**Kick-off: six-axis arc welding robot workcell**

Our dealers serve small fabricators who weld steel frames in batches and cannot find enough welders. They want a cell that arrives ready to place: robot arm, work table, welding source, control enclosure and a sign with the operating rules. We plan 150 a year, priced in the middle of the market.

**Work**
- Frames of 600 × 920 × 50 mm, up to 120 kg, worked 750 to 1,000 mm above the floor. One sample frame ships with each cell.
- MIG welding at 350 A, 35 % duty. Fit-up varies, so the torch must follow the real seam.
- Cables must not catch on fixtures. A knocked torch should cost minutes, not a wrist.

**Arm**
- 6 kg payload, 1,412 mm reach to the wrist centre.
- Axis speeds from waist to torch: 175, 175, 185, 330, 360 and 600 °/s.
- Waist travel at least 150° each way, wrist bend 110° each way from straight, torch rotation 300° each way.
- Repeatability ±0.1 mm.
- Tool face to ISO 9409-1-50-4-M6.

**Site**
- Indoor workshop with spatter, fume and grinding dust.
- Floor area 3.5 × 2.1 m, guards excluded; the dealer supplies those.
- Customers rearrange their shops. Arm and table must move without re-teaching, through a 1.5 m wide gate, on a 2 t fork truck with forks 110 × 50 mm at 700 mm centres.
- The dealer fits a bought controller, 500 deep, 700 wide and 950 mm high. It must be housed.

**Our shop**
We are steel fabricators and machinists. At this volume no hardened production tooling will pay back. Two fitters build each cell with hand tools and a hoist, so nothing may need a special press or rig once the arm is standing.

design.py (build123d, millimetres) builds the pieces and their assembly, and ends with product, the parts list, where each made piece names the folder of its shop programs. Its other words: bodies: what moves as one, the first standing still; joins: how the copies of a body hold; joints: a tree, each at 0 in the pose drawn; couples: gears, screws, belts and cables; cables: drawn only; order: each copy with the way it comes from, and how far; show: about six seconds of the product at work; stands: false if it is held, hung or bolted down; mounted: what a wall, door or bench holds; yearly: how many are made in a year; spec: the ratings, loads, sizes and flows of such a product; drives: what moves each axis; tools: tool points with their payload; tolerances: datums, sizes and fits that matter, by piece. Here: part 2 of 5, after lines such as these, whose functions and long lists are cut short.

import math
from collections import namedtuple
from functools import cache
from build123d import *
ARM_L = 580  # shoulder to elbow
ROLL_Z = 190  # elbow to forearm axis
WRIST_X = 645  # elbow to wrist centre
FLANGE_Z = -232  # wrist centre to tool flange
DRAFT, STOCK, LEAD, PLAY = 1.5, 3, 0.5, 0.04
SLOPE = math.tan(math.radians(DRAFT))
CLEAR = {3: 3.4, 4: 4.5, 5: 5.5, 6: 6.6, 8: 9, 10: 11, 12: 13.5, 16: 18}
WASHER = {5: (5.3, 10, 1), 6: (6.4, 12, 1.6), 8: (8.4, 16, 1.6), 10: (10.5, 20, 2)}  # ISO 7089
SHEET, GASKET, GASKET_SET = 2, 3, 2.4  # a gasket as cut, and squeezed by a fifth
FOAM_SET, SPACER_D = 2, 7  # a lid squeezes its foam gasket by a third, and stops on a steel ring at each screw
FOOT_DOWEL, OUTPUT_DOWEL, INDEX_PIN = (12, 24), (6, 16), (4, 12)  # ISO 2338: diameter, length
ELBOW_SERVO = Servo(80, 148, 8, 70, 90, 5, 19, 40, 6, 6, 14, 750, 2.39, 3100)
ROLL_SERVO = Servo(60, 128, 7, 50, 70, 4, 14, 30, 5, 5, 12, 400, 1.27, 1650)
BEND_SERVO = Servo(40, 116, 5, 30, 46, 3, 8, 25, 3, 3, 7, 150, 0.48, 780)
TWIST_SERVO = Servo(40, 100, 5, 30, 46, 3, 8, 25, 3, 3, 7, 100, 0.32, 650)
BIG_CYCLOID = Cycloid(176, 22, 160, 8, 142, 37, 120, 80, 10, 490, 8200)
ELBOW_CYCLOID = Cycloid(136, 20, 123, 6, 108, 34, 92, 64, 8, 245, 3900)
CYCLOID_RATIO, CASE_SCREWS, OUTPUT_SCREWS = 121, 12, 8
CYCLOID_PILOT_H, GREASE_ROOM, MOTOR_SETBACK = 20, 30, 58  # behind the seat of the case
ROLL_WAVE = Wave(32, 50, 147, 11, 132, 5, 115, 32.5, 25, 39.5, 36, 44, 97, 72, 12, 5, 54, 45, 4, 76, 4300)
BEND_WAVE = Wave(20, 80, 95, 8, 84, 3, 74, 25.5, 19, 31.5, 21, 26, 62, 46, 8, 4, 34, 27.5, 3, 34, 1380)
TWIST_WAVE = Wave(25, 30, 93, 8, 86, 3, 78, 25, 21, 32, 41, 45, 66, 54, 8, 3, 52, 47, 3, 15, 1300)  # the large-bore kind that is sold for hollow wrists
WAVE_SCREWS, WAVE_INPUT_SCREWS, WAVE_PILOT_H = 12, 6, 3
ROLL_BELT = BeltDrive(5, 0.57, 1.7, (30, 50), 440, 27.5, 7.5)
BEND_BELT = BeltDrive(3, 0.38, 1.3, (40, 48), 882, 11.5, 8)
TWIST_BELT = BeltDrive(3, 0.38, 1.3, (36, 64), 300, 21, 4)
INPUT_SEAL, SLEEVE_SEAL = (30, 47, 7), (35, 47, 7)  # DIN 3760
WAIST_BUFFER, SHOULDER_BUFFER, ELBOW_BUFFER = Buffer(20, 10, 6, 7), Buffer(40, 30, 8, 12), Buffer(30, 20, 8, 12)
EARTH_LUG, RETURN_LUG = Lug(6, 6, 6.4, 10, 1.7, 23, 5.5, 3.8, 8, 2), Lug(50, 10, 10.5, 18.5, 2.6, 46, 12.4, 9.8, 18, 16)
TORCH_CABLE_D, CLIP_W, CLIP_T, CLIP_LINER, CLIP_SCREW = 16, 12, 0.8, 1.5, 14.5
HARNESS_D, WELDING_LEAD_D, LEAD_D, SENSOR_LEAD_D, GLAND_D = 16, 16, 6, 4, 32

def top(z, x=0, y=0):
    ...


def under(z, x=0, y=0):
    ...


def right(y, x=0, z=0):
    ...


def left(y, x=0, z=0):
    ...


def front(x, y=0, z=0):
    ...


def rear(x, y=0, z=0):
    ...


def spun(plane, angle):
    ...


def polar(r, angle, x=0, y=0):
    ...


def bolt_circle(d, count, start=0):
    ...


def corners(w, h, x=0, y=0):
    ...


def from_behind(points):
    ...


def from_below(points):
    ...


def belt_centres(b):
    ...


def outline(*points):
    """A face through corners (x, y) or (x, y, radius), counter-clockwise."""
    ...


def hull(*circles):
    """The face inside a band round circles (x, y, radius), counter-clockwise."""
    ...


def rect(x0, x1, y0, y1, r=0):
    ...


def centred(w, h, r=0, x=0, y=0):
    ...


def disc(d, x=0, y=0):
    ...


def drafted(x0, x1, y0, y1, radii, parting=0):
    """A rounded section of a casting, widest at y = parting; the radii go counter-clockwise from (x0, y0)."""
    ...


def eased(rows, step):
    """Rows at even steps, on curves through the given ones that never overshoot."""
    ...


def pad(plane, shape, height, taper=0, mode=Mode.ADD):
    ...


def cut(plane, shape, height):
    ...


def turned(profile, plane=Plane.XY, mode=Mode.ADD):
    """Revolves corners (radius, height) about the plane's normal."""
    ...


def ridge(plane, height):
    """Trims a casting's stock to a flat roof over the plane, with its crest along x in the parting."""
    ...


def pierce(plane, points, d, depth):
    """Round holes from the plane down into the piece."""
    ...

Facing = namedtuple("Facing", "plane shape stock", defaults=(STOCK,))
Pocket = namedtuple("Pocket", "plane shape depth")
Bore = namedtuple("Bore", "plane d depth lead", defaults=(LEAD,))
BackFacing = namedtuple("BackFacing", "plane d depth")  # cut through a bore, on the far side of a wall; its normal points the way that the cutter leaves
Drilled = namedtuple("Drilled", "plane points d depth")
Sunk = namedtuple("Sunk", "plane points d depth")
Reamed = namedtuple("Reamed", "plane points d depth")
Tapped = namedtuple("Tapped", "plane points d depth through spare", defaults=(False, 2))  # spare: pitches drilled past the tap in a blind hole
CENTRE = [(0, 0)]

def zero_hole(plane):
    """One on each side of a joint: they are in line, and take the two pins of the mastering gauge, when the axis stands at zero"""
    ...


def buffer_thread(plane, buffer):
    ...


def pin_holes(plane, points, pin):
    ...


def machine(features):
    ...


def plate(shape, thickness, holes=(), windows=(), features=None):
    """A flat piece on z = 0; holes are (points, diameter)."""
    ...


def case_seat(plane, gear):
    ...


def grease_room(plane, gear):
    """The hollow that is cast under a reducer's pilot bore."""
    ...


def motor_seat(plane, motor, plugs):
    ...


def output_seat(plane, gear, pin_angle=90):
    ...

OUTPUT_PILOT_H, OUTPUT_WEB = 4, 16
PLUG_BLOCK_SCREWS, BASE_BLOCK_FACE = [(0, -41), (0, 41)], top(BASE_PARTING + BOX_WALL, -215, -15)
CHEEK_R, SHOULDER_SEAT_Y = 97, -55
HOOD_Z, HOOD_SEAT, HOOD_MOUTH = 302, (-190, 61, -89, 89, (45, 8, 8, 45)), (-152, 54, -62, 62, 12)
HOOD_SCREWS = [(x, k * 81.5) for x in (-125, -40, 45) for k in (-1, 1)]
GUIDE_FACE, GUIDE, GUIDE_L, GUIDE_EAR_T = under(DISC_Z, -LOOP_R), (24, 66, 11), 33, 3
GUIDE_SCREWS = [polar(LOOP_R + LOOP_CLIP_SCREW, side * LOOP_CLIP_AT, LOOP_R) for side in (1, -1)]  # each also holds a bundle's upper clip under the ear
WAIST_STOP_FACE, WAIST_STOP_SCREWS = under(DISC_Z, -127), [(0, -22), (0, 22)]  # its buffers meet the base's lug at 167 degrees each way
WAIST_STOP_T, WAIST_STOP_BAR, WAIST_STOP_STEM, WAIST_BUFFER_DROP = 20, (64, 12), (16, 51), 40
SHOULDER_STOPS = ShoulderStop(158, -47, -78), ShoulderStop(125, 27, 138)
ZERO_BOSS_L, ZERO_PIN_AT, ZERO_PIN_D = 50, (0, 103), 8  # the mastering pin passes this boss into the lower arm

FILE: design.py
def make_guide_tube():
    (w, length, r), play, wall = GUIDE, 0.25, 1.5
    with BuildPart() as tube:  # lines the cables' way into the trough, and passes their flat plugs
        pad(Plane.XY, centred(w - 2 * play, length - 2 * play, r - play), -GUIDE_L)
        pad(Plane.XY, centred(w + 2, 2 * GUIDE_SCREWS[1][1] + 22, r), GUIDE_EAR_T)
        cut(top(-GUIDE_L), centred(w - 2 * (play + wall), length - 2 * (play + wall), r - play - wall), GUIDE_L + GUIDE_EAR_T)
        fillet(tube.faces().sort_by(Axis.Z)[-1].inner_wires()[0].edges(), 2)
        fillet(tube.faces().sort_by(Axis.Z)[0].inner_wires()[0].edges(), 1)
        pierce(top(GUIDE_EAR_T), GUIDE_SCREWS, CLEAR[5], GUIDE_EAR_T)
    return tube.part


WAIST_STOP_CUTS = {
    "screw holes": Drilled(right(0, 0, WAIST_STOP_T / 2), [(y, 0) for _, y in WAIST_STOP_SCREWS], CLEAR[10], WAIST_STOP_BAR[1]),
    "buffer thread": Tapped(front(WAIST_STOP_STEM[0] / 2, WAIST_BUFFER_DROP, WAIST_STOP_T / 2), CENTRE, WAIST_BUFFER.screw, WAIST_STOP_STEM[0], True),
}


def make_waist_stop():
    a, b, t, drop = WAIST_STOP_BAR[0] / 2, WAIST_STOP_STEM[0] / 2, WAIST_STOP_BAR[1], WAIST_STOP_STEM[1]
    tee = outline((-a, 0), (a, 0), (a, t), (b, t, 3), (b, drop, 2), (-b, drop, 2), (-b, t, 3), (-a, t))
    return plate(tee, WAIST_STOP_T, features=WAIST_STOP_CUTS)


HOOD_ROWS = [(0, -182, 60, 75, 34), (42, -170, 58.5, 73.5, 30), (84, -136, 57, 71, 22), (100, -114, 50, 54, 16)]  # z, x0, x1, half width, rear corner
HOOD_WALL, HOOD_FLANGE = 4.5, 7
HOOD_GLAND_FACE, HOOD_GLANDS, HOOD_LID_FACE = top(HOOD_ROWS[-1][0], -86), [(0, -24), (0, 24)], top(HOOD_ROWS[-1][0], -9)
HOOD_LID, HOOD_WINDOW, HOOD_LID_SCREWS = (108, 98, 8), (80, 68, 12), [(x, y) for x in (-45, -15, 15, 45) for y in (-42, 42)]
HOOD_CUTS = {
    "joint face": Facing(under(0), rect(HOOD_SEAT[0] - 2, HOOD_SEAT[1] + 2, HOOD_SEAT[2] - 2, HOOD_SEAT[3] + 2)),
    "screw holes": Drilled(under(0), HOOD_SCREWS, CLEAR[5], HOOD_FLANGE),
    "gland threads": Tapped(HOOD_GLAND_FACE, HOOD_GLANDS, GLAND_D, HOOD_WALL, True),
    "window": Pocket(HOOD_LID_FACE, centred(*HOOD_WINDOW), HOOD_WALL + 1),
    "lid threads": Tapped(HOOD_LID_FACE, HOOD_LID_SCREWS, 3, HOOD_WALL, True),
}


def hood_sections(wall):
    for k, (z, x0, x1, y, r) in enumerate(HOOD_ROWS):
        z = -STOCK if k == 0 else z - wall * (k / (len(HOOD_ROWS) - 1)) ** 2
        yield top(z) * outline((x0 + wall, wall - y, r - wall), (x1 - wall, wall - y, 10 - wall), (x1 - wall, y - wall, 10 - wall), (x0 + wall, y - wall, r - wall))


@cache
def hood_form():
    x0, x1, y0, y1, r = HOOD_SEAT
    with BuildPart() as form:
        loft(list(hood_sections(0)), ruled=True)
        pad(top(-STOCK), outline((x0, y0, r[0]), (x1, y0, r[1]), (x1, y1, r[2]), (x0, y1, r[3])), HOOD_FLANGE + STOCK, 2)
    return form.part


@cache
def hood_room():
    with BuildPart() as room:
        loft(list(hood_sections(HOOD_WALL)), ruled=True)
    return room.part


def make_turret_hood():
    with BuildPart() as hood:
        add(hood_form())
        add(hood_room(), mode=Mode.SUBTRACT)
        machine(HOOD_CUTS)
    return hood.part


def make_hood_lid():
    return plate(centred(*HOOD_LID), SHEET, [(HOOD_LID_SCREWS, CLEAR[3])])


def make_hood_gasket():
    return plate(drafted(*HOOD_SEAT), GASKET, [(HOOD_SCREWS, CLEAR[5])], [rect(*HOOD_MOUTH)])


# ---------------------------------------------------------------- lower arm; origin on the shoulder axis
ARM_FACE_Y = SHOULDER_SEAT_Y - BIG_CYCLOID.out + OUTPUT_PILOT_H
ARM_INNER_Y, ARM_OUTER_Y, ARM_PARTING, ARM_WALL = -92, -175, -106, 7
ARM_X, ARM_CREASES, ARM_BEVEL = (-96, 32), (140, 448), 14
ARM_HUBS = ((0, 88, 53), (ARM_L, 70, 43))  # height, radius, radius of the screw well
ARM_LOW_ROWS = [(10, -82, 80, -143, 22), (55, -90, 68, -157, 24), (100, -95, 45, -168, 20), (ARM_CREASES[0], *ARM_X, ARM_OUTER_Y, 12)]  # z, x0, x1, outer y, outer corner
ARM_HIGH_ROWS = [(ARM_CREASES[1], *ARM_X, ARM_OUTER_Y, 12), (490, -90, 38, -167, 22), (535, -76, 54, -156, 26), (575, -64, 62, -144, 22)]
ARM_ROOM_ROWS = [(25, -36, 36, -136, -112), (70, -78, 48, -149, -110), (ARM_CREASES[0], ARM_X[0] + ARM_WALL, ARM_X[1] - ARM_WALL, ARM_OUTER_Y + ARM_WALL, ARM_INNER_Y - ARM_WALL),
                 (ARM_CREASES[1], ARM_X[0] + ARM_WALL, ARM_X[1] - ARM_WALL, ARM_OUTER_Y + ARM_WALL, ARM_INNER_Y - ARM_WALL), (522, -66, 36, -148, -110), (562, -28, 28, -136, -112)]
ARM_BEVELS = [Plane((0, ARM_OUTER_Y, z), (1, 0, 0), (0, -math.cos(math.radians(ARM_BEVEL)), k * math.sin(math.radians(ARM_BEVEL)))) for z, k in zip(ARM_CREASES, (-1, 1))]
ARM_COVER_FACES = [Plane(bevel.location * Pos(0, (hub[0] - z) / math.cos(math.radians(ARM_BEVEL)))) for bevel, hub, z in zip(ARM_BEVELS, ARM_HUBS, ARM_CREASES)]
SHOULDER_COVER = ((0, 0, 68), (6, 122, 10), (-66, 122, 10))
SHOULDER_COVER_SCREWS = [polar(61.5, a) for a in (0, 180, 240, 300)] + [(2, 118), (-62, 118)]
ELBOW_COVER = ((0, 0, 56), (-62, -112, 10), (2, -112, 10))
ELBOW_COVER_SCREWS = [polar(50, a) for a in (0, 60, 120, 180)] + [(-2, -108), (-58, -108)]
WELL_FLOOR_Y, SUMP_D, SUMP_H = ARM_FACE_Y - OUTPUT_PILOT_H - OUTPUT_WEB - STOCK, 40, 6.5
ARM_CLIP_FACES = [Plane(left(ARM_INNER_Y, -46, 214).location * Rot(0, 0, turn - 30) * Pos(13, 0)) for turn in (0, 180)]  # harness and welding lead, side by side on the inner face
ARM_EARTH_FACE = left(ARM_INNER_Y, -76, 312)
CLIP_Z, CLIP_GRIP = TORCH_CABLE_D / 2 + CLIP_LINER + CLIP_T, 2 * CLIP_T + 0.2
# The elbow loops of harness and welding lead are flat: each is held at both ends in its own plane, left of the elbow's web and tail
ELBOW_LOOP_Y, ELBOW_LOOP_FOOT, ELBOW_LOOP_LEAN = (46, 18), (-26, 320), 65
LOOP_BRACKET_W, LOOP_BRACKET_T, LOOP_BRACKET_L, LOOP_BRACKET_FOOT, LOOP_BRACKET_SCREWS = 28, 5, 162, 46, [(0, 23), (0, 38)]
LOOP_BRACKET_FACE = Plane(left(ARM_INNER_Y, *ELBOW_LOOP_FOOT).location * Rot(0, 0, ELBOW_LOOP_LEAN - 90) * Pos(0, CLIP_Z))
LOOP_BRACKET_CLIP_FACES = [spun(right(0, 0, y - ARM_INNER_Y), turn) for y, turn in zip(ELBOW_LOOP_Y, (90, -90))]
ARM_STOP_PAD = ((-110.6, 303, 3), (-92, 297), (-92, 334), (-106.7, 328, 3))  # meets the elbow's buffer at 171 degrees
ELBOW_BUFFER_FACE = front(78, -130, 468)
ARM_CUTS = {
    **{f"{name} face": Facing(left(ARM_FACE_Y, 0, z), disc(2 * r + 2)) for name, (z, r, _) in zip(("shoulder", "elbow"), ARM_HUBS)},
    **{"shoulder " + name: f for name, f in output_seat(left(ARM_FACE_Y), BIG_CYCLOID).items()},
    **{"elbow " + name: f for name, f in output_seat(left(ARM_FACE_Y, 0, ARM_L), ELBOW_CYCLOID).items()},
    "zero hole": Reamed(left(ARM_INNER_Y), [ZERO_PIN_AT], ZERO_PIN_D, 6),
    **{f"{name} screw seats": Sunk(right(WELL_FLOOR_Y, 0, z), bolt_circle(gear.out_circle, OUTPUT_SCREWS, 22.5), WASHER[gear.out_screw][1] + 0.5, STOCK)
       for name, z, gear in (("shoulder", 0, BIG_CYCLOID), ("elbow", ARM_L, ELBOW_CYCLOID))},
}
ARM_OUTLETS = Tapped(right(WELL_FLOOR_Y), [(x, hub[0]) for hub in ARM_HUBS for x in (-10, 10)], 8, OUTPUT_WEB + STOCK - SUMP_H, True)  # spent grease and air
ARM_BEVEL_CUTS = [
    {"shoulder bevel": Facing(ARM_COVER_FACES[0], rect(-100, 92, -96, 146), 5), "shoulder cover threads": Tapped(ARM_COVER_FACES[0], SHOULDER_COVER_SCREWS, 4, 9)},
    {"elbow bevel": Facing(ARM_COVER_FACES[1], rect(-100, 74, -138, 78), 5), "elbow cover threads": Tapped(ARM_COVER_FACES[1], ELBOW_COVER_SCREWS, 4, 9)},
]
ARM_JIG_CUTS = {
    "buffer thread": buffer_thread(ELBOW_BUFFER_FACE, ELBOW_BUFFER),
    **{f"clip thread {k}": Tapped(face, [(CLIP_SCREW, 0)], 5, ARM_WALL, True) for k, face in enumerate(ARM_CLIP_FACES, 1)},
    "bracket threads": Tapped(LOOP_BRACKET_FACE, LOOP_BRACKET_SCREWS, 5, ARM_WALL, True),
    "earth thread": Tapped(ARM_EARTH_FACE, CENTRE, EARTH_LUG.screw, ARM_WALL, True),  # on a spot left bare
    "elbow zero hole": zero_hole(top(ARM_L + ARM_HUBS[1][1], 0, -98)),
}
ARM_CUTS["buffer seat"] = Facing(ELBOW_BUFFER_FACE, rect(-26, 42, -24, 24))


@cache
def lower_arm_form():
    def sections(rows):
        return [top(z) * drafted(x0, x1, y, ARM_INNER_Y, (r, r, 9, 9), ARM_PARTING) for z, x0, x1, y, r in rows]
    hubs, inner = [], ARM_PARTING - ARM_FACE_Y - STOCK
    for (z, r, _), bevel in zip(ARM_HUBS, ARM_BEVELS):
        with BuildPart() as hub:
            turned([(0, inner), (r - 0.6, inner), (r, 0), (r - 80 * SLOPE, 80), (0, 80)], right(ARM_PARTING, 0, z))
            split(bisect_by=bevel.offset(STOCK + 1), keep=Keep.BOTTOM)
            fillet(hub.faces().sort_by(Axis.Y)[0].edges(), 11)
        hubs.append(hub.part)
    with BuildPart() as form:
        loft(sections(ARM_LOW_ROWS))
        extrude(sections(ARM_LOW_ROWS)[-1], ARM_CREASES[1] - ARM_CREASES[0], dir=(0, 0, 1))
        loft(sections(ARM_HIGH_ROWS))
        add(hubs)
        for z, *_ in ARM_HUBS:
            pad(left(ARM_FACE_Y - OUTPUT_PILOT_H - SUMP_H, 0, z), disc(SUMP_D), 15, -15, Mode.SUBTRACT)
        buffer_x, buffer_z = ELBOW_BUFFER_FACE.origin.X + STOCK, ELBOW_BUFFER_FACE.origin.Z
        (rear_root, rear_tip), (front_root, front_tip) = ([polar(stop.r + reach, 90 - stop.lug) for reach in (-42, 20)] for stop in SHOULDER_STOPS)
        for lug, height in ((outline(rear_root, (-84, 176), (rear_tip[0], 140, 5), (*rear_tip, 4)), 28), (outline(front_root, (*front_tip, 4), (front_tip[0] - 4, 152, 5), (26, 172), (26, 90)), 28),
                            (outline(*ARM_STOP_PAD), 36), (rect(24, buffer_x, buffer_z - 21, buffer_z + 21, 4), 44)):  # stops
            loft([right(ARM_PARTING + 10) * Face(lug.outer_wire().offset_2d(-0.4)), right(ARM_PARTING) * Face(lug.outer_wire().offset_2d(-0.01)),
                  right(ARM_PARTING - height) * Face(lug.outer_wire().offset_2d(-height * SLOPE))], ruled=True)
        pad(left(ARM_OUTER_Y, sum(ARM_X) / 2, 400), centred(74, 28, 4), 1.5, 20, Mode.SUBTRACT)  # recess for the type plate
    return form.part


@cache
def lower_arm_room():
    with BuildPart() as room:
        loft([top(z) * rect(*row, 8) for z, *row in ARM_ROOM_ROWS], ruled=True)
        for z, _, well in ARM_HUBS:
            turned([(0, 0), (well, 0, 2.5), (well, 56), (0, 56)], right(WELL_FLOOR_Y, 0, z))
    return room.part


def make_lower_arm():
    with BuildPart() as arm:
        add(lower_arm_form())
        add(lower_arm_room(), mode=Mode.SUBTRACT)
        for features in ({"outlets": ARM_OUTLETS}, ARM_CUTS, *ARM_BEVEL_CUTS, ARM_JIG_CUTS):
            machine(features)
    return arm.part


def make_shoulder_cover():
    return plate(hull(*SHOULDER_COVER), SHEET, [(SHOULDER_COVER_SCREWS, CLEAR[4])])


def make_elbow_cover():
    return plate(hull(*ELBOW_COVER), SHEET, [(ELBOW_COVER_SCREWS, CLEAR[4])])


LOOP_BRACKET_CUTS = {f"clip thread {k}": Tapped(face, [(CLIP_SCREW, 0)], 5, LOOP_BRACKET_T, True) for k, face in enumerate(LOOP_BRACKET_CLIP_FACES, 1)}


def loop_bracket_strip(y0, y1):
    return rect(-LOOP_BRACKET_W / 2, LOOP_BRACKET_W / 2, y0, y1, 6)


def make_loop_bracket():
    t, foot, length = LOOP_BRACKET_T, LOOP_BRACKET_FOOT, LOOP_BRACKET_L
    with BuildPart() as bracket:  # holds the lower ends of the elbow loops, beyond the sweep of the elbow's tail
        pad(front(-LOOP_BRACKET_W / 2), outline((0, 0, 2 * t), (foot, 0), (foot, t), (t, t, t), (t, length), (0, length)), LOOP_BRACKET_W)
        pad(Plane.XY, loop_bracket_strip(-foot, foot), length, mode=Mode.INTERSECT)
        pad(right(foot), loop_bracket_strip(-length, length), foot, mode=Mode.INTERSECT)
        pierce(top(t), LOOP_BRACKET_SCREWS, CLEAR[5], t)
        machine(LOOP_BRACKET_CUTS)
    return bracket.part


# ---------------------------------------------------------------- elbow; origin on the elbow axis
ELBOW_SEAT_Y = ARM_FACE_Y - OUTPUT_PILOT_H + ELBOW_CYCLOID.out
ELBOW_SEAT, ELBOW_MOTOR_FACE = right(ELBOW_SEAT_Y), left(ELBOW_SEAT_Y + MOTOR_SETBACK)
ELBOW_R, RING_R, LOBE_R, CASE_SIDE_Y = 73, 105, 62, -108
CASE_X, CASE_FLOOR_X, CASE_LID_T, ROLL_SEAT_X = (85, 140), 97, 25, 155
ROLL_CENTRES, LOBE_ANGLE = belt_centres(ROLL_BELT), -37
LOBE = polar(ROLL_CENTRES, LOBE_ANGLE)  # the roll motor, from the forearm axis
BELT_ROOM_R = (84, 50)
CASE_FACE = front(CASE_X[1], 0, ROLL_Z)
BELT_WINDOW_FACE, ROLL_MOTOR_FACE = (spun(rear(CASE_X[0] + 1, y, ROLL_Z + z), 180 - LOBE_ANGLE) for y, z in ((0, 0), LOBE))  # their x runs from the roll axis to the motor
BELT_WINDOW = ((0, 0, 46), (ROLL_CENTRES, 0, 32))  # the motor comes out to the rear with its pulley and the belt
ROLL_ADAPTER_D, ROLL_ADAPTER_T, ROLL_ADAPTER_SCREWS, ROLL_MOTOR_TURN = 114, 6, [polar(45, a) for a in (-113, -40, 40, 113)], LOBE_ANGLE - 90
ROLL_COVER_R, ROLL_COVER_T, ROLL_COVER_GRIP, ROLL_COVER_END, ROLL_TONGUE_W = 60, 10, 5.5, (ROLL_CENTRES - 45, 51), 86
ROLL_COVER_SCREWS, ROLL_COVER_PINS = [polar(53, a) for a in (110, 180, 250)] + [(44, -48), (44, 48)], [polar(53, a) for a in (-85, 85)]
BELT_TAKE_UP = 6
CASE_SIDE = right(CASE_SIDE_Y, 0, ROLL_Z)
CASE_SCREW_R = 94
CASE_LID_SCREWS = [polar(CASE_SCREW_R, a) for a in range(20, 300, 45)] + [polar(LOBE_R - 6, LOBE_ANGLE + a, *LOBE) for a in (-55, 0, 55)]
CASE_DOWELS, CASE_DOWEL_ZONE = [polar(CASE_SCREW_R, a) for a in (42, 222)], 0.025  # places, and their position tolerance
JUNCTION_SCREWS = corners(18, 108, 120, -3)
JUNCTION_Z, STOP_EAR_Y, STOP_EAR_Z = (-77, 70), -150, (-100, 103)  # two cast ears, under and over the junction box, end the elbow's travel at 85.5 and -171 degrees
UP_BUFFER_FACE = rear(CASE_X[0] + 1, -124, ROLL_Z + 88)
CABLE_RELIEF = ((-55, 80), (-112, 103))  # y and x of the scoop behind the box's cable entry
LIFT_FACE = top(292, 112, -80)  # a screw closes the thread for the eye bolt that lifts the upper arm
TOP_PAD_Z, CLAMP_FACE = 302, top(74, -42, -17)
CLAMP_SCREWS = [(-17, 0), (17, 0)]
FEEDER_FACE, FEEDER_SCREWS, FEEDER_FOOT_T = top(CLAMP_FACE.origin.Z, 14), [(-18, -32), (18, -32)], 8  # behind the roll case
ELBOW_WEB = ((-160, 36, 6), (-160, 16, 6), (-60, -36), (30, -62), (136, 56), (136, 100), (90, 100), (74, 77), (-72, 77, 3), (-76, 36, 6))
ELBOW_CUTS = {
    "reducer face": Bore(ELBOW_SEAT.offset(STOCK + 1), 2 * ELBOW_R + 2, STOCK + 1, 0),
    **case_seat(ELBOW_SEAT, ELBOW_CYCLOID),
    "side face": Pocket(CASE_SIDE.offset(STOCK + 1), rect(70, 160, JUNCTION_Z[0] - 1, JUNCTION_Z[1] + 1, 11), STOCK + 1),
    "junction threads": Tapped(CASE_SIDE, JUNCTION_SCREWS, 6, 13),
    "motor face": Bore(ELBOW_MOTOR_FACE.offset(STOCK + 1), 124, STOCK + 1, 0),
    **motor_seat(ELBOW_MOTOR_FACE, ELBOW_SERVO, [(-48, 0), (48, 0)]),
    "lid face": Facing(CASE_FACE, rect(STOP_EAR_Y - 4, 164, -140, 118), 6),
    "lid threads": Tapped(CASE_FACE, CASE_LID_SCREWS, 5, 13),
    "dowel holes": Reamed(CASE_FACE, CASE_DOWELS, 6, 12),
    "tooling holes": Drilled(CASE_FACE, [polar(CASE_SCREW_R, a) for a in (5, 87, 211)], 8, CASE_X[1] - CASE_X[0] + 4),  # bolt it to the mill's plate
    "adapter face": Bore(ROLL_MOTOR_FACE.offset(5), ROLL_ADAPTER_D + 14, 5, 0),
    "cover seat": Pocket(BELT_WINDOW_FACE.offset(6), hull((0, 0, ROLL_COVER_R + 2), (ROLL_COVER_END[0], 0, ROLL_COVER_END[1] + 2)), 6),
    "belt window": Pocket(BELT_WINDOW_FACE, hull(*BELT_WINDOW), 15),
    "cover threads": Tapped(BELT_WINDOW_FACE, ROLL_COVER_SCREWS, 4, 8),
    "cover pin holes": pin_holes(BELT_WINDOW_FACE, ROLL_COVER_PINS, INDEX_PIN),
    "adapter threads": Tapped(ROLL_MOTOR_FACE, ROLL_ADAPTER_SCREWS, 5, CASE_FLOOR_X + 1 - CASE_X[0], True),
    "buffer seat": Sunk(UP_BUFFER_FACE.offset(3), CENTRE, ELBOW_BUFFER.d + 6, 3),
    "buffer thread": buffer_thread(UP_BUFFER_FACE, ELBOW_BUFFER),
    "top pad": Facing(top(TOP_PAD_Z, 112), centred(76, 100)),
    "top pad threads": Tapped(top(TOP_PAD_Z, 112), corners(30, 60), 6, 12),
    "lifting seat": Sunk(LIFT_FACE.offset(5), CENTRE, 32, 5),
    "lifting thread": Tapped(LIFT_FACE, CENTRE, 10, 18),
    "clamp pad": Pocket(CLAMP_FACE.offset(STOCK + 1), rect(-40, 100, -56, 34, 11), STOCK + 1),
}
ELBOW_JIG_CUTS = {
    "clamp threads": Tapped(CLAMP_FACE, CLAMP_SCREWS, 5, 10),
    "conduit threads": Tapped(top(36, -125, -26), [(-18, 0), (18, 0)], 8, 14),
    "feeder threads": Tapped(FEEDER_FACE, FEEDER_SCREWS, 6, 10),
    "zero hole": zero_hole(top(CLAMP_FACE.origin.Z, 0, -49)),
}


@cache
def elbow_housing_form():
    face, side = STOCK - ELBOW_SEAT_Y, CASE_SIDE_Y - STOCK
    case, crown, keel = front(70, 0, ROLL_Z), TOP_PAD_Z + STOCK - ROLL_Z, LOBE[1] - LOBE_R
    with BuildPart() as roll_case:
        pad(case, hull((0, 0, RING_R), (*LOBE, LOBE_R)), 90)
        (low, high), ear = JUNCTION_Z, STOP_EAR_Y
        pad(case, outline((0, keel - 3), (LOBE[0], keel + 0.2), (60, 60), (42, crown - 1.2, 5), (0, crown), (-42, crown - 1.2, 5), (-50, STOP_EAR_Z[1] + 3, 4),
                          (ear, STOP_EAR_Z[1], 5), (ear, high + 3.5, 5), (side, high + 2.5), (side, low - 2.5), (ear, low - 3.5, 5), (ear, STOP_EAR_Z[0], 5), (-56, -104)), 90)
        pad(top(0), drafted(CASE_X[0] - 4, CASE_X[1] + 6, -170, 170, 0), 320, mode=Mode.INTERSECT)
        loft([right(y) * rect(60, x, ROLL_Z - 8 - 2 * k, ROLL_Z + 54 + 2 * k, 6) for k, (y, x) in enumerate(CABLE_RELIEF)], ruled=True, mode=Mode.SUBTRACT)
    with BuildPart() as form:
        pad(right(0), outline(*ELBOW_WEB), 54, DRAFT)
        turned([(0, -STOCK), (60, -STOCK), (61, 0), (ELBOW_R, 0), (ELBOW_R - face * SLOPE, face), (0, face)], right(0))
        grease_room(ELBOW_SEAT, ELBOW_CYCLOID)
        add(roll_case.part)
    return form.part


@cache
def elbow_housing_room():
    with BuildPart() as room:
        for r, spot in zip(BELT_ROOM_R, ((0, 0), LOBE)):
            turned([(0, 0), (r, 0, 3), (r, 55), (0, 55)], front(CASE_FLOOR_X + 2, spot[0], ROLL_Z + spot[1]))
        pad(front(CASE_FLOOR_X + 2, 0, ROLL_Z), hull((0, 0, 47), (*LOBE, 33)), 55)  # way of the belt
    return room.part


def make_elbow_housing():
    with BuildPart() as housing:
        add(elbow_housing_form())
        add(elbow_housing_room(), mode=Mode.SUBTRACT)
        machine(ELBOW_CUTS)
        machine(ELBOW_JIG_CUTS)
    return housing.part


ROLL_ADAPTER_CUTS = {"motor threads": Tapped(top(ROLL_ADAPTER_T), bolt_circle(ROLL_SERVO.circle, 4, 45 + ROLL_MOTOR_TURN), ROLL_SERVO.screw, ROLL_ADAPTER_T, True)}

def take_up_slots(points, screw, angle=0, travel=BELT_TAKE_UP):
    return [Pos(*spot) * Rot(0, 0, angle) * centred(CLEAR[screw] + travel, CLEAR[screw], CLEAR[screw] / 2) for spot in points]


def make_roll_adapter():
    shape = disc(ROLL_ADAPTER_D) + rect(-ROLL_ADAPTER_D / 2 - 1, 0, -ROLL_TONGUE_W / 2, ROLL_TONGUE_W / 2, 5)  # it slides away from the roll axis to tension the belt, with its tongue under the cover
    return plate(shape.face(), ROLL_ADAPTER_T, [(CENTRE, ROLL_SERVO.pilot + 0.3)], take_up_slots(ROLL_ADAPTER_SCREWS, 5), ROLL_ADAPTER_CUTS)


ROLL_COVER_CUTS = {
    "seal seat": Bore(under(0), *SLEEVE_SEAL[1:]),
    "tongue's way": Pocket(under(0), rect(ROLL_CENTRES - ROLL_ADAPTER_D / 2 - BELT_TAKE_UP, ROLL_COVER_END[0] + 8, -ROLL_TONGUE_W / 2 - 0.4, ROLL_TONGUE_W / 2 + 0.4, 5), ROLL_ADAPTER_T + 0.3),
    "pin holes": Reamed(under(0), ROLL_COVER_PINS, INDEX_PIN[0] + 0.03, 7),
    "screw holes": Drilled(top(ROLL_COVER_T), ROLL_COVER_SCREWS, CLEAR[4], ROLL_COVER_T),
    "screw seats": Sunk(top(ROLL_COVER_T), ROLL_COVER_SCREWS, 8, ROLL_COVER_T - ROLL_COVER_GRIP),
}


def roll_cover_blank():
    x, half = ROLL_COVER_END
    return ((hull((0, 0, ROLL_COVER_R), (x, 0, half)) & centred(2 * x, 2 * x)) - disc(SLEEVE_SEAL[0] + 3)).face()


def make_roll_belt_cover():
    return plate(roll_cover_blank(), ROLL_COVER_T, features=ROLL_COVER_CUTS)  # goes on once the belt's seat and tension have been checked


CASE_LID_SEAT = top(ROLL_SEAT_X - CASE_X[1])
CASE_LID_CUTS = {
    "flange recess": Bore(top(CASE_LID_T), ROLL_WAVE.d + 3, CASE_LID_T - CASE_LID_SEAT.origin.Z),
    "reducer pilot": Bore(CASE_LID_SEAT, ROLL_WAVE.body, CASE_LID_SEAT.origin.Z),
    "reducer threads": Tapped(CASE_LID_SEAT, bolt_circle(ROLL_WAVE.circle, WAVE_SCREWS), ROLL_WAVE.screw, 10.5),
    "screw holes": Drilled(top(CASE_LID_T), CASE_LID_SCREWS, CLEAR[5], CASE_LID_T),
    "screw seats": Sunk(top(CASE_LID_T), CASE_LID_SCREWS, 9.5, 6),
    "dowel holes": Reamed(top(CASE_LID_T), CASE_DOWELS, 6.03, CASE_LID_T),  # slip over the dowels, which are pressed into the housing
    "lightening pocket": Bore(under(0, *LOBE), 82, 19, 0),
}
CASE_LID_JIG_CUTS = {"roll zero hole": zero_hole(left(RING_R, 0, CASE_LID_T - 8))}
CASE_LID = ((0, 0, RING_R), (*LOBE, LOBE_R))


def make_roll_case_lid():
    return plate(hull(*CASE_LID), CASE_LID_T, features={**CASE_LID_CUTS, **CASE_LID_JIG_CUTS})


JUNCTION = ((86, JUNCTION_Z[0]), (152, JUNCTION_Z[0]), (152, JUNCTION_Z[1]), (65, JUNCTION_Z[1]))  # x, and height from the forearm axis
JUNCTION_H, JUNCTION_WALL = 56, 7
JUNCTION_BOSSES = {(95, -67): 16, (142, -67): 16, (142, 60): 16, (77, 60): 16, (144.5, -3): 12, (86, -16): 12}  # place and diameter
JUNCTION_LID_SCREWS = list(JUNCTION_BOSSES)
ENTRY, ENTRY_T, PLUG_BLOCK_AT = ((88, -7, 5), (104, -7, 5), (104, 51, 5), (80, 51, 5)), 8, (124, -3)  # the window passes the plugs before its slit seal goes in
JUNCTION_PORTS = [(92, 39, HARNESS_D), *((96, z, LEAD_D) for z in (24, 16, 8, 0)), (88, 26, SENSOR_LEAD_D)]
JUNCTION_CUTS = {
    "back": Facing(under(0), rect(60, 156, -75, 82)),
    "screw holes": Drilled(under(0), from_below(JUNCTION_SCREWS), CLEAR[6], JUNCTION_WALL),
    "cable entry": Pocket(under(0), outline(*((x, -y, r) for x, y, r in ENTRY[::-1])), JUNCTION_WALL + 3),
    "plug threads": Tapped(under(0, *PLUG_BLOCK_AT), PLUG_BLOCK_SCREWS, 4, JUNCTION_WALL, True),
    "rim": Facing(top(JUNCTION_H), rect(60, 156, -82, 75)),
    "lid threads": Tapped(top(JUNCTION_H), JUNCTION_LID_SCREWS, 4, 9),
}


def junction_outline(inset):
    shifts = ((1, 1), (-1, 1), (-1, -1), (1, -1))
    return outline(*((x + i * inset, y + j * inset, max(10 - inset, 3)) for (x, y), (i, j) in zip(JUNCTION, shifts)))


@cache
def junction_box_form():
    with BuildPart() as room:
        pad(top(JUNCTION_WALL), junction_outline(JUNCTION_WALL + 1.5), JUNCTION_H, -2)
        fillet(room.edges().group_by(Axis.Z)[0], 2.5)
    with BuildPart() as form:
        pad(top(-STOCK), junction_outline(0), JUNCTION_H + 2 * STOCK, DRAFT)
        add(room.part, mode=Mode.SUBTRACT)
        for spot, d in JUNCTION_BOSSES.items():
            pad(top(0), disc(d, *spot), JUNCTION_H + STOCK, DRAFT)
    return form.part


def make_junction_box():
    with BuildPart() as box:
        add(junction_box_form())
        machine(JUNCTION_CUTS)
    return box.part


def make_junction_lid():
    return plate(junction_outline(2), SHEET, [(JUNCTION_LID_SCREWS, CLEAR[4])])


def make_junction_gasket():
    window = outline((92, -58, 5), (143, -58, 5), (143, 51, 5), (77, 51, 5)) - [disc(SPACER_D + 5, *spot) for spot in JUNCTION_LID_SCREWS]
    return plate(junction_outline(2), GASKET, [(JUNCTION_LID_SCREWS, SPACER_D)], [window.face()])


def make_entry_seal():
    slits = [rect(*((x, 110) if d > SENSOR_LEAD_D else (70, x)), z - 0.3, z + 0.3) for x, z, d in JUNCTION_PORTS]  # each lead is laid in from the side
    return plate(Face(outline(*ENTRY).outer_wire().offset_2d(0.8)), ENTRY_T, [([(x, z)], d) for x, z, d in JUNCTION_PORTS], slits)


CLAMP, CLAMP_EYE_Z, CLAMP_GRIP = (50, 30, 52), 34, 42
CLAMP_ARM, CLAMP_ARM_W, CLAMP_BOLT = (0, 78, 20, CLAMP[2], 6), 24, (0, sum(ELBOW_LOOP_Y) / 2 - CLAMP_FACE.origin.Y)


def harness_guide_half(keep):
    w, t, h = CLAMP
    with BuildPart() as guide:  # a bolt between the eyes closes the halves on the upper ends of the elbow loops
        pad(right(t / 2), outline((-w / 2, 0), (w / 2, 0), (w / 2, h, 8), (-w / 2, h, 8)), t)
        pad(front(-CLAMP_ARM_W / 2), rect(*CLAMP_ARM), CLAMP_ARM_W)
        pierce(front(CLAMP_ARM_W / 2), [(y - CLAMP_FACE.origin.Y, CLAMP_EYE_Z) for y in ELBOW_LOOP_Y], HARNESS_D - 0.6, CLAMP_ARM_W)
        fillet([edge for face in guide.faces().filter_by(Axis.X) for eye in face.inner_wires() for edge in eye.edges()], 3)
        pierce(top(h), [*CLAMP_SCREWS, CLAMP_BOLT], CLEAR[5], h)
        pierce(top(h), [*CLAMP_SCREWS, CLAMP_BOLT], 10, h - CLAMP_GRIP)
        split(bisect_by=top(CLAMP_EYE_Z), keep=keep)
    return guide.part


def make_harness_guide():
    return harness_guide_half(Keep.BOTTOM)


def make_harness_guide_cap():
    return harness_guide_half(Keep.TOP)


Sleeve = namedtuple("Sleeve", "d bore seat press seat_l collar length")  # shields the leads from a reducer's fast shaft
ROLL_SLEEVE, BEND_SLEEVE, COLLAR_T = Sleeve(SLEEVE_SEAL[0], 30, 54, 0.09, 10, 58, 116), Sleeve(19, 15, 20, 0.06, 7, 24, 85), 2


def sleeve(s):
    r, seat, bore = s.d / 2, (s.seat + s.press) / 2, s.bore / 2
    with BuildPart() as tube:
        turned([(bore, 1 - COLLAR_T), (bore + 1, -COLLAR_T), (s.collar / 2, -COLLAR_T), (s.collar / 2, 0), (seat, 0), (seat, s.seat_l - 1), (s.seat / 2 - LEAD, s.seat_l),
                (r, s.seat_l + 1), (r, s.length - 1.5), (r - LEAD, s.length), (bore + 1, s.length), (bore, s.length - 1)])
    return tube.part


def make_roll_sleeve():
    return sleeve(ROLL_SLEEVE)


def make_bend_sleeve():
    return sleeve(BEND_SLEEVE)


# ---------------------------------------------------------------- forearm; origin on the roll reducer's output face
FOREARM_X = ROLL_SEAT_X + ROLL_WAVE.out
TIP_X, TIP_R, ROOT_R, ROOT_T, FOREARM_WALL = WRIST_X - FOREARM_X, 53, 84, 12, 7
FOREARM_SIDE_Y, BEND_SEAT_Y, TUNNEL_D, TUNNEL_L = -100, -64, 88, 240
FOREARM_ROWS = [  # x, y0, y1, z0, z1, outer corner, inner corner
    (16, -75, 75, -75, 75, 64, 64), (46, -105, 68, -78, 82, 10, 46), (115, -105, 40, -78, 85, 9, 22), (150, -105, 12, -76, 85, 9, 20), (205, -105, -32, -49, 82, 9, 16),
    (260, -105, -58, -23, 73, 9, 12), (310, -105, -65, -24, 64, 9, 11), (380, -105, -66, -33, 53, 9, 11), (455, -105, -66, -42, 44, 9, 11)]
FOREARM_SIDE, BEND_SEAT = right(FOREARM_SIDE_Y), left(BEND_SEAT_Y, TIP_X)
BELT_CENTRES, BEND_MOTOR_Z, BELT_Y = belt_centres(BEND_BELT), 44, FOREARM_SIDE_Y - BEND_BELT.overhang
BEND_MOTOR = (TIP_X - math.sqrt(BELT_CENTRES ** 2 - BEND_MOTOR_Z ** 2), BEND_MOTOR_Z)
MOTOR_PLATE, MOTOR_PLATE_T, MOTOR_PLATE_SCREWS = (-34, 48, -38, 26, 6), 3, [(36, 7), (36, -16), (-16, -31), (14, -31)]  # clear of both strands
GUARD_SCREWS, GUARD_LIFT, GUARD_T, GUARD_GRIP = [(TIP_X - 55, -3), (TIP_X - 55, 13)], 19.5, 2, 17
ROOT_STOCK, ROOT_SEAT_D = 2.5, 85
FOREARM_WINDOWS = [(BEND_MOTOR[0] - 31, BEND_MOTOR[0] + 25, BEND_MOTOR_Z - 23, BEND_MOTOR_Z + 23, 5), (72, 140, -56, -6, 12), (350, 394, -8, 28, 10)]
MOTOR_COVER_SCREWS, BELT_COVER_SCREWS = [(60, -58), (59, -6), (156, -52), (160, 36), (236, 27)], [(280, 22), (336, 15), (TIP_X + 44, 0)]
CAP_SEATS, CAP_EAR_T, CAP_EAR_W = {"rear": left(55, 92), "front": left(-47, 246)}, 4, 12
CAP_EYE_X, CAP_EYE_D, SENSOR_LEAD_Y = 160, 26, 16  # the torch cable leaves on the roll axis, the sensor lead by an eye of its own beside it
CAP_EARS = [((86, 55), (101, 55), (112, 46), (114, 38), (128, 28), (104, 59), (86, 59)), ((238, -47), (252, -47), (252, -43), (240, -43), (235, -38), (211, -38), (221, -43), (234, -43))]


def wave_pin(w):
    """Where the pin that clocks a link stands in the reducer's output, between two screws."""
    return polar(w.out_circle / 2, 90 + 180 / w.out_count)


FOREARM_CUTS = {
    **{f"{end} cap seat": Sunk(face.offset(STOCK), CENTRE, 18, STOCK) for end, face in CAP_SEATS.items()},
    **{f"{end} cap thread": Tapped(face, CENTRE, 4, 7.5) for end, face in CAP_SEATS.items()},
    "cover face": Facing(FOREARM_SIDE, rect(20, TIP_X + TIP_R + 2, -82, 90), 7),
    "motor plate threads": Tapped(right(FOREARM_SIDE_Y, *BEND_MOTOR), MOTOR_PLATE_SCREWS, 4, FOREARM_WALL + 3, True),
    "motor cover threads": Tapped(FOREARM_SIDE, MOTOR_COVER_SCREWS, 4, 10),
    "belt cover threads": Tapped(FOREARM_SIDE, BELT_COVER_SCREWS, 4, 10),
    "guard threads": Tapped(FOREARM_SIDE, GUARD_SCREWS, 4, 10),
    "tooling holes": Drilled(FOREARM_SIDE, [(TIP_X - 57, z) for z in (-22, 34)], CLEAR[5], BEND_SEAT_Y - FOREARM_SIDE_Y),  # bolt it to the mill's plate
    "reducer face": Bore(BEND_SEAT.offset(5), 2 * TIP_R + 2, 5, 0),
    "reducer pilot": Bore(BEND_SEAT, BEND_WAVE.body, BEND_SEAT_Y - FOREARM_SIDE_Y),
    "reducer threads": Tapped(BEND_SEAT, bolt_circle(BEND_WAVE.circle, WAVE_SCREWS), BEND_WAVE.screw, 9),
    "root face": Facing(rear(-WAVE_PILOT_H), disc(2 * ROOT_R + 2), 5),
    "root pilot": Bore(rear(-WAVE_PILOT_H), ROLL_WAVE.out_d, WAVE_PILOT_H),
    "sleeve seat": Bore(rear(0), ROLL_SLEEVE.seat, ROOT_T + ROOT_STOCK + 1),
    "root holes": Drilled(rear(0), bolt_circle(ROLL_WAVE.out_circle, ROLL_WAVE.out_count), CLEAR[ROLL_WAVE.out_screw], ROOT_T + ROOT_STOCK),
    "root pin hole": pin_holes(rear(0), from_behind([wave_pin(ROLL_WAVE)]), INDEX_PIN),
    "root screw seat": BackFacing(rear(ROOT_T), ROOT_SEAT_D, ROOT_STOCK + 1),
}
FOREARM_JIG_CUTS = {"roll zero hole": zero_hole(top(ROOT_R, 5)), "bend zero hole": zero_hole(top(TIP_R, TIP_X, BEND_SEAT_Y - 16))}


@cache
def forearm_form():
    with BuildPart() as form:
        turned([(0, -9), (ROOT_R, -9), (ROOT_R, FOREARM_ROWS[0][0], 3), (0, FOREARM_ROWS[0][0])], front(0))
        ridge(rear(0), 7.5)
        for rows in (FOREARM_ROWS[:2], eased(FOREARM_ROWS[1:], 28)):
            loft([front(x) * drafted(y0, y1, z0, z1, (a, b, b, a)) for x, y0, y1, z0, z1, a, b in rows])
        turned([(0, -43), (TIP_R, -41.5), (TIP_R, 2.5), (0, 4)], BEND_SEAT)
        for face in CAP_SEATS.values():
            turned([(0, -13), (7.5, -13), (7.5, 2.3), (0, 2.6)], face)
    return form.part


@cache
def forearm_hollow():
    w, wall_y = FOREARM_WALL, FOREARM_SIDE_Y + FOREARM_WALL
    rows = [row for row in eased(FOREARM_ROWS[1:], 28) if row[0] < 410]
    with BuildPart() as hollow:
        loft([front(x) * drafted(wall_y, y1 - w - (x < 250), z0 + w, z1 - w, (5, max(b - w, 5), max(b - w, 5), 5)) for x, _, y1, z0, z1, _, b in rows])
    return hollow.part


@cache
def forearm_room():
    with BuildPart() as room:
        add(forearm_hollow())
        pad(front(ROOT_T + ROOT_STOCK), disc(TUNNEL_D), TUNNEL_L - ROOT_STOCK)  # way of the torch cable and of the driver
        pad(left(20), outline((-86, 0, 24), (-127, 31), (-127, -31)), 30)  # blunts the lip where the tunnel breaks out
        for window in FOREARM_WINDOWS:
            pad(right(FOREARM_SIDE_Y + 15), rect(*window), 24)
        pad(BEND_SEAT.offset(6), disc(BEND_WAVE.body - 2 * STOCK), -51)
    return room.part


def make_forearm():
    with BuildPart() as forearm:
        add(forearm_form())
        add(forearm_room(), mode=Mode.SUBTRACT)
        machine(FOREARM_CUTS)
        machine(FOREARM_JIG_CUTS)
    return forearm.part


def make_forearm_cap():
    eyes = disc(CAP_EYE_D) + centred(SENSOR_LEAD_Y, SENSOR_LEAD_D - 0.5, 0, SENSOR_LEAD_Y / 2) + disc(SENSOR_LEAD_D + 1, SENSOR_LEAD_Y)  # the lead is pushed in through the slit
    with BuildPart() as cap:  # closes the tunnel round the torch cable against spatter
        pad(front(FOREARM_ROWS[1][0] + 10), disc(TUNNEL_D - 2) - eyes, TUNNEL_L)
        add(forearm_form(), mode=Mode.INTERSECT)
        add(forearm_hollow(), mode=Mode.SUBTRACT)
        for ear, face in zip(CAP_EARS, CAP_SEATS.values()):
            pad(top(-CAP_EAR_W / 2), outline(*ear), CAP_EAR_W)
            cut(face, disc(CLEAR[4]), CAP_EAR_T)
    return cap.part


COVER_CROWN = (-148, -150, -149, -139, -132, -132, -132, -132)  # outer y at the forearm's rows, from the second on
COVER_WALL, COVER_SEAM_X, COVER_GRIP, COVER_LAP = 2.5, 258, 18, 6
COVER_RECESS, COVER_PANEL, COVER_HUB_D = 0.8, ((348, -10, 5), (400, -17, 5), (400, 31, 5), (348, 38, 5)), 60


def cover_rows(wall, step):
    return eased([(row[0] + wall * (k == 0), y + wall, row[3] + wall + 1, row[4] - wall - 1) for k, (row, y) in enumerate(zip(FOREARM_ROWS[1:], COVER_CROWN))], step)


@cache
def forearm_covers():
    """Both side covers as one shell."""
    def skin(wall):
        with BuildPart() as body:
            loft([front(x) * outline((y, z0, 11 - wall), (FOREARM_SIDE_Y + 5 + wall, z0), (FOREARM_SIDE_Y + 5 + wall, z1), (y, z1, 11 - wall)) for x, y, z0, z1 in cover_rows(wall, 20)])
            height = FOREARM_SIDE_Y - COVER_CROWN[-1] + 2 - wall
            turned([(0, -3 - wall), (TIP_R - wall, -3 - wall), (TIP_R - wall, height, 8 - wall), (0, height)], right(FOREARM_SIDE_Y, TIP_X))
        return body.part
    screws = MOTOR_COVER_SCREWS + BELT_COVER_SCREWS
    with BuildPart() as room:
        add(skin(COVER_WALL))
        pierce(FOREARM_SIDE.offset(60), screws, 14, 80)
    with BuildPart() as shell:
        add(skin(0))
        split(bisect_by=FOREARM_SIDE)
        add(room.part, mode=Mode.SUBTRACT)
        pierce(FOREARM_SIDE.offset(60), screws, CLEAR[4], 60)
        pierce(FOREARM_SIDE.offset(60), screws, 8, 60 - COVER_GRIP)
    return shell.part


def make_bend_motor_cover():
    def arch(x, outside, inside=COVER_WALL + 2.5):
        _, y, z0, z1 = min(cover_rows(0, 0.5), key=lambda row: abs(row[0] - x))
        outer, inner = ([(FOREARM_SIDE_Y, z1 - t), (y + t, z1 - t, 11 - t), (y + t, z0 + t, 11 - t), (FOREARM_SIDE_Y, z0 + t)] for t in (outside, inside))
        return front(x) * outline(*outer, *inner[::-1])
    seam = COVER_SEAM_X - 0.2
    with BuildPart() as cover:
        add(forearm_covers())
        split(bisect_by=rear(seam))
        loft([arch(x, 1.5) for x in (seam - COVER_LAP, seam)], ruled=True)
        loft([arch(x, COVER_WALL + 0.6) for x in (seam, seam + COVER_LAP)], ruled=True)  # tongue under the belt cover, which closes the seam
    return cover.part


def make_belt_cover():
    with BuildPart() as cover:
        add(forearm_covers())
        split(bisect_by=front(COVER_SEAM_X + 0.2))
        cut(right(COVER_CROWN[-1] + COVER_RECESS), outline(*COVER_PANEL), COVER_WALL)
        pierce(right(COVER_CROWN[-1] - 2, TIP_X), CENTRE, COVER_HUB_D, COVER_RECESS)
    return cover.part


MOTOR_PLATE_CUTS = {"motor threads": Tapped(under(0), bolt_circle(BEND_SERVO.circle, 4, 45), BEND_SERVO.screw, MOTOR_PLATE_T, True)}


def make_bend_motor_plate():
    return plate(rect(*MOTOR_PLATE), MOTOR_PLATE_T, [(CENTRE, BEND_SERVO.pilot + 0.3)], take_up_slots(MOTOR_PLATE_SCREWS, 4), MOTOR_PLATE_CUTS)


GUARD_CLIP_X, GUARD_LEAD_Y, GUARD_LEAD_Z = (TIP_X - 49, TIP_X - 37), FOREARM_SIDE_Y - GUARD_LIFT - GUARD_T - LEAD_D / 2, 4


def make_pulley_guard():
    back = GUARD_LIFT + GUARD_T
    with BuildPart() as guard:  # stands between the strands, and carries the twist lead over the pulley into the sleeve
        pad(FOREARM_SIDE, rect(TIP_X - 66, TIP_X - 39, -10, 20, 4), back)
        pad(FOREARM_SIDE.offset(GUARD_LIFT), hull((TIP_X - 48, 5, 13), (TIP_X, 0, 27)), GUARD_T)
        pad(FOREARM_SIDE.offset(back), rect(*GUARD_CLIP_X, GUARD_LEAD_Z - 5, GUARD_LEAD_Z + 5), 5)
        pierce(front(GUARD_CLIP_X[1]), [(GUARD_LEAD_Y, GUARD_LEAD_Z)], LEAD_D - 0.3, GUARD_CLIP_X[1] - GUARD_CLIP_X[0])
        pierce(FOREARM_SIDE.offset(back), [(TIP_X, 0)], BEND_SLEEVE.d + 1.5, GUARD_T)
        pierce(FOREARM_SIDE.offset(back), GUARD_SCREWS, CLEAR[4], back)
        pierce(FOREARM_SIDE.offset(back), GUARD_SCREWS, 8, back - GUARD_GRIP)
    return guard.part


# ---------------------------------------------------------------- wrist; origin at the wrist centre
WRIST_HUB_Y, WRIST_INNER_Y, BEND_OUT_Y = -62, -36, BEND_SEAT_Y + BEND_WAVE.out
FLANGE_T = 14
TWIST_SEAT_Z = FLANGE_Z + FLANGE_T + TWIST_WAVE.out  # the reducer comes last, so that it divides the belt's play
TWIST_BELT_Z = TWIST_SEAT_Z + TWIST_WAVE.tail
TWIST_Y, TWIST_MOTOR_Z = -33, TWIST_BELT_Z + TWIST_BELT.overhang  # the motor is let into the side plate, beside the plane that the torch cable sweeps
TWIST_X = -math.sqrt(belt_centres(TWIST_BELT) ** 2 - TWIST_Y ** 2)
WRIST_TOP_Z, WRIST_RIM_Z, WRIST_LEDGE_Z = -177, -213, -175
WRIST_CASE = ((0, 0, 54), (-66, -22, 31))
WRIST_ROWS = [(-208, -52, 19, -55), (-182, -98, 32, -61), (-110, -100, 33, -61), (-60, -100, 34, -61), (-22, -98, 38, -60), (22, -40, 38, -59)]  # z, x0, x1, outer y
WRIST_COVER_SCREWS = [(-62, -22), (18, -70), (18, -112)]
LEAD_CLIP_FACE, LEAD_CLIP_W, LEAD_CLIP_T, LEAD_CLIP_SCREW = left(WRIST_INNER_Y, 1, -61), 8, 1.2, 9  # holds the outer end of the twist lead's coil
TWIST_BRACKET_SCREWS, TWIST_TAKE_UP = [(x, TWIST_MOTOR_Z + 13) for x in (-32, 12)], 4
WRIST_RIM, WRIST_INNER, TWIST_SEAT = under(WRIST_RIM_Z), left(WRIST_INNER_Y), spun(under(TWIST_SEAT_Z), 22.5)
WRIST_CUTS = {
    "hub face": Facing(right(WRIST_HUB_Y), disc(2 * TIP_R + 2), 4),
    "reducer recess": Bore(right(WRIST_HUB_Y), BEND_WAVE.d + 3, BEND_OUT_Y - WAVE_PILOT_H - WRIST_HUB_Y),
    "output pilot": Bore(right(BEND_OUT_Y - WAVE_PILOT_H), BEND_WAVE.out_d, WAVE_PILOT_H),
    "sleeve seat": Bore(right(BEND_OUT_Y), BEND_SLEEVE.seat, WRIST_INNER_Y - BEND_OUT_Y + 1),
    "output holes": Drilled(right(BEND_OUT_Y), bolt_circle(BEND_WAVE.out_circle, BEND_WAVE.out_count), CLEAR[BEND_WAVE.out_screw], WRIST_INNER_Y - BEND_OUT_Y),
    "pin hole": Reamed(right(BEND_OUT_Y), from_behind([wave_pin(BEND_WAVE)]), INDEX_PIN[0], WRIST_INNER_Y - BEND_OUT_Y),
    "outer panel": Pocket(right(WRIST_HUB_Y), rect(-34, 12, -170, -62, 11), 7),
    "cover face": Pocket(WRIST_INNER.offset(7), rect(-66, 120, WRIST_LEDGE_Z, 66, 11), 7),
    "motor pocket": Pocket(WRIST_INNER, rect(42, 90, WRIST_LEDGE_Z, -37, 9), 18),
    "plug pocket": Pocket(WRIST_INNER, rect(14, 60, -100, -42, 9), 6),
    "belt way": Pocket(WRIST_INNER, rect(-1, 60, WRIST_LEDGE_Z, TWIST_BELT_Z + 10, 9), 12),
    "rim": Facing(WRIST_RIM, rect(-70, 58, -62, 62), 7),
    "twist reducer recess": Bore(WRIST_RIM, TWIST_WAVE.d + 3, TWIST_SEAT_Z - WRIST_RIM_Z, 0),
    "twist reducer pilot": Bore(under(TWIST_SEAT_Z), TWIST_WAVE.body, TWIST_WAVE.depth + 1),
    "twist reducer threads": Tapped(TWIST_SEAT, bolt_circle(TWIST_WAVE.circle, WAVE_SCREWS), TWIST_WAVE.screw, 9),
    "bracket threads": Tapped(WRIST_INNER, from_behind(TWIST_BRACKET_SCREWS), 4, 8.5),
    "cover threads": Tapped(WRIST_INNER, from_behind(WRIST_COVER_SCREWS), 4, 7.5),
    "clip thread": Tapped(LEAD_CLIP_FACE, [(LEAD_CLIP_SCREW, 0)], 4, 9),
}
WRIST_JIG_CUTS = {"bend zero hole": zero_hole(top(TIP_R, 0, -43)), "twist zero hole": zero_hole(front(WRIST_CASE[0][2], 0, TWIST_SEAT_Z + 6))}


@cache
def wrist_body_form():
    with BuildPart() as case:
        pad(top(WRIST_RIM_Z - 10), hull(*WRIST_CASE), 60)
        ridge(WRIST_RIM.rotated((0, 0, 90)), 5)
        ridge(top(WRIST_TOP_Z).rotated((0, 0, 90)), 0)
        cut(right(70), outline((-110, WRIST_RIM_Z - 10), (-44, WRIST_RIM_Z - 10), (-110, WRIST_TOP_Z - 2)), 140)  # the heel rises to the rear
    with BuildPart() as hub:
        turned([(0, -5), (TIP_R, -5), (TIP_R, 33, 11), (0, 33)], left(WRIST_HUB_Y))
        ridge(Plane((0, WRIST_HUB_Y, 0), (0, 0, 1), (0, -1, 0)), 4)
        ridge(Plane((0, WRIST_INNER_Y, 0), (0, 0, 1), (0, 1, 0)), 5.5)
    with BuildPart() as form:
        loft([Plane((0, 0, z), (0, -1, 0), (0, 0, 1)) * drafted(-WRIST_INNER_Y - 5, -y, x0, x1, (4, 10, 14, 4)) for z, x0, x1, y in WRIST_ROWS], ruled=True)
        add([hub.part, case.part])
    return form.part


def make_wrist_body():
    with BuildPart() as wrist:
        add(wrist_body_form())
        machine(WRIST_CUTS)
        machine(WRIST_JIG_CUTS)
    return wrist.part


TWIST_BRACKET_T, TWIST_BRACKET_FOLD, TWIST_BRACKET_EAR = 3, (-41, -23), (-41, 21, 7, 20)  # x of the fold; x and height of the ear
TWIST_BRACKET_CUTS = {"motor threads": Tapped(top(0, TWIST_X, TWIST_Y), bolt_circle(TWIST_SERVO.circle, 4, 45), TWIST_SERVO.screw, TWIST_BRACKET_T, True)}


def twist_bracket_shelf():
    half, fold = TWIST_SERVO.frame / 2, WRIST_INNER_Y + 2 * TWIST_BRACKET_T
    return outline((TWIST_X - half, TWIST_Y - half, 3), (TWIST_X + half, TWIST_Y - half, 3), (TWIST_X + half, fold), (TWIST_BRACKET_FOLD[1], fold),
                   (TWIST_BRACKET_FOLD[1], TWIST_Y + half, 6), (TWIST_X - half, TWIST_Y + half, 3)) - disc(TWIST_SERVO.pilot + 0.3, TWIST_X, TWIST_Y)


def twist_bracket_ear():
    x0, x1, z0, z1 = TWIST_BRACKET_EAR
    ear = outline((x0, TWIST_BRACKET_T), (TWIST_BRACKET_FOLD[1], TWIST_BRACKET_T), (TWIST_BRACKET_FOLD[1], z0, 2), (x1, z0, 3), (x1, z1, 3), (x0, z1, 3))
    return ear - take_up_slots([(x, z - TWIST_MOTOR_Z) for x, z in TWIST_BRACKET_SCREWS], 4, travel=TWIST_TAKE_UP)


def make_twist_motor_bracket():
    t, (x0, x1) = TWIST_BRACKET_T, TWIST_BRACKET_FOLD
    with BuildPart() as bracket:  # the motor stands on z = 0; the ear slides on the side plate to tension the belt
        pad(top(-t), twist_bracket_shelf(), t)
        revolve(right(WRIST_INNER_Y + 2 * t) * rect(x0, x1, -t, 0), Axis((0, WRIST_INNER_Y + 2 * t, t), (-1, 0, 0)), 90)
        pad(right(WRIST_INNER_Y + t), twist_bracket_ear(), t)
        machine(TWIST_BRACKET_CUTS)
    return bracket.part


WRIST_PAN, WRIST_PAN_H, WRIST_CAP_R, WRIST_CAP_H, WRIST_COVER_GRIP = (-28, 96, WRIST_LEDGE_Z, -31), 15, 52, 22, 10  # the pan lies over the plugs and leads, the cap over the twist lead's coil
MOTOR_BAY, MOTOR_BAY_TOP, BELT_HOOD_Z = (-94, -18, -9.5), -37, TWIST_BELT_Z + 11  # bay: x0, x1, y
BUSH_D, BUSH_BORE, BUSH_SEAT_L, BUSH_LIP, BUSH_PRESS, BUSH_TOP_Z = 24, 16.6, 6, 6, 0.1, BELT_HOOD_Z + 3
TWIST_SLEEVE_D, TWIST_SLEEVE_BORE, TWIST_COLLAR, TWIST_COLLAR_PRESS, ROTOR_LEAD_X = 20, 17, (48, 2), 0.09, 12.8
TWIST_SLEEVE_L = BUSH_TOP_Z - BUSH_LIP - FLANGE_Z - FLANGE_T
SLIP_RING_D, SLIP_RING_L, SLIP_RING_HUB, SLIP_RING_COLLAR, SLIP_RING_LUG = 38, 54, 24, (32, 8), (8, 5)  # it lies on the twist sleeve, inside the reducer's bore
SLIP_RING_THREADS = [Tapped(Plane(Rot(0, 0, angle) * front(SLIP_RING_COLLAR[0] / 2, 0, SLIP_RING_COLLAR[1] / 2).location), CENTRE, 3, 6.5) for angle in (90, 180)]
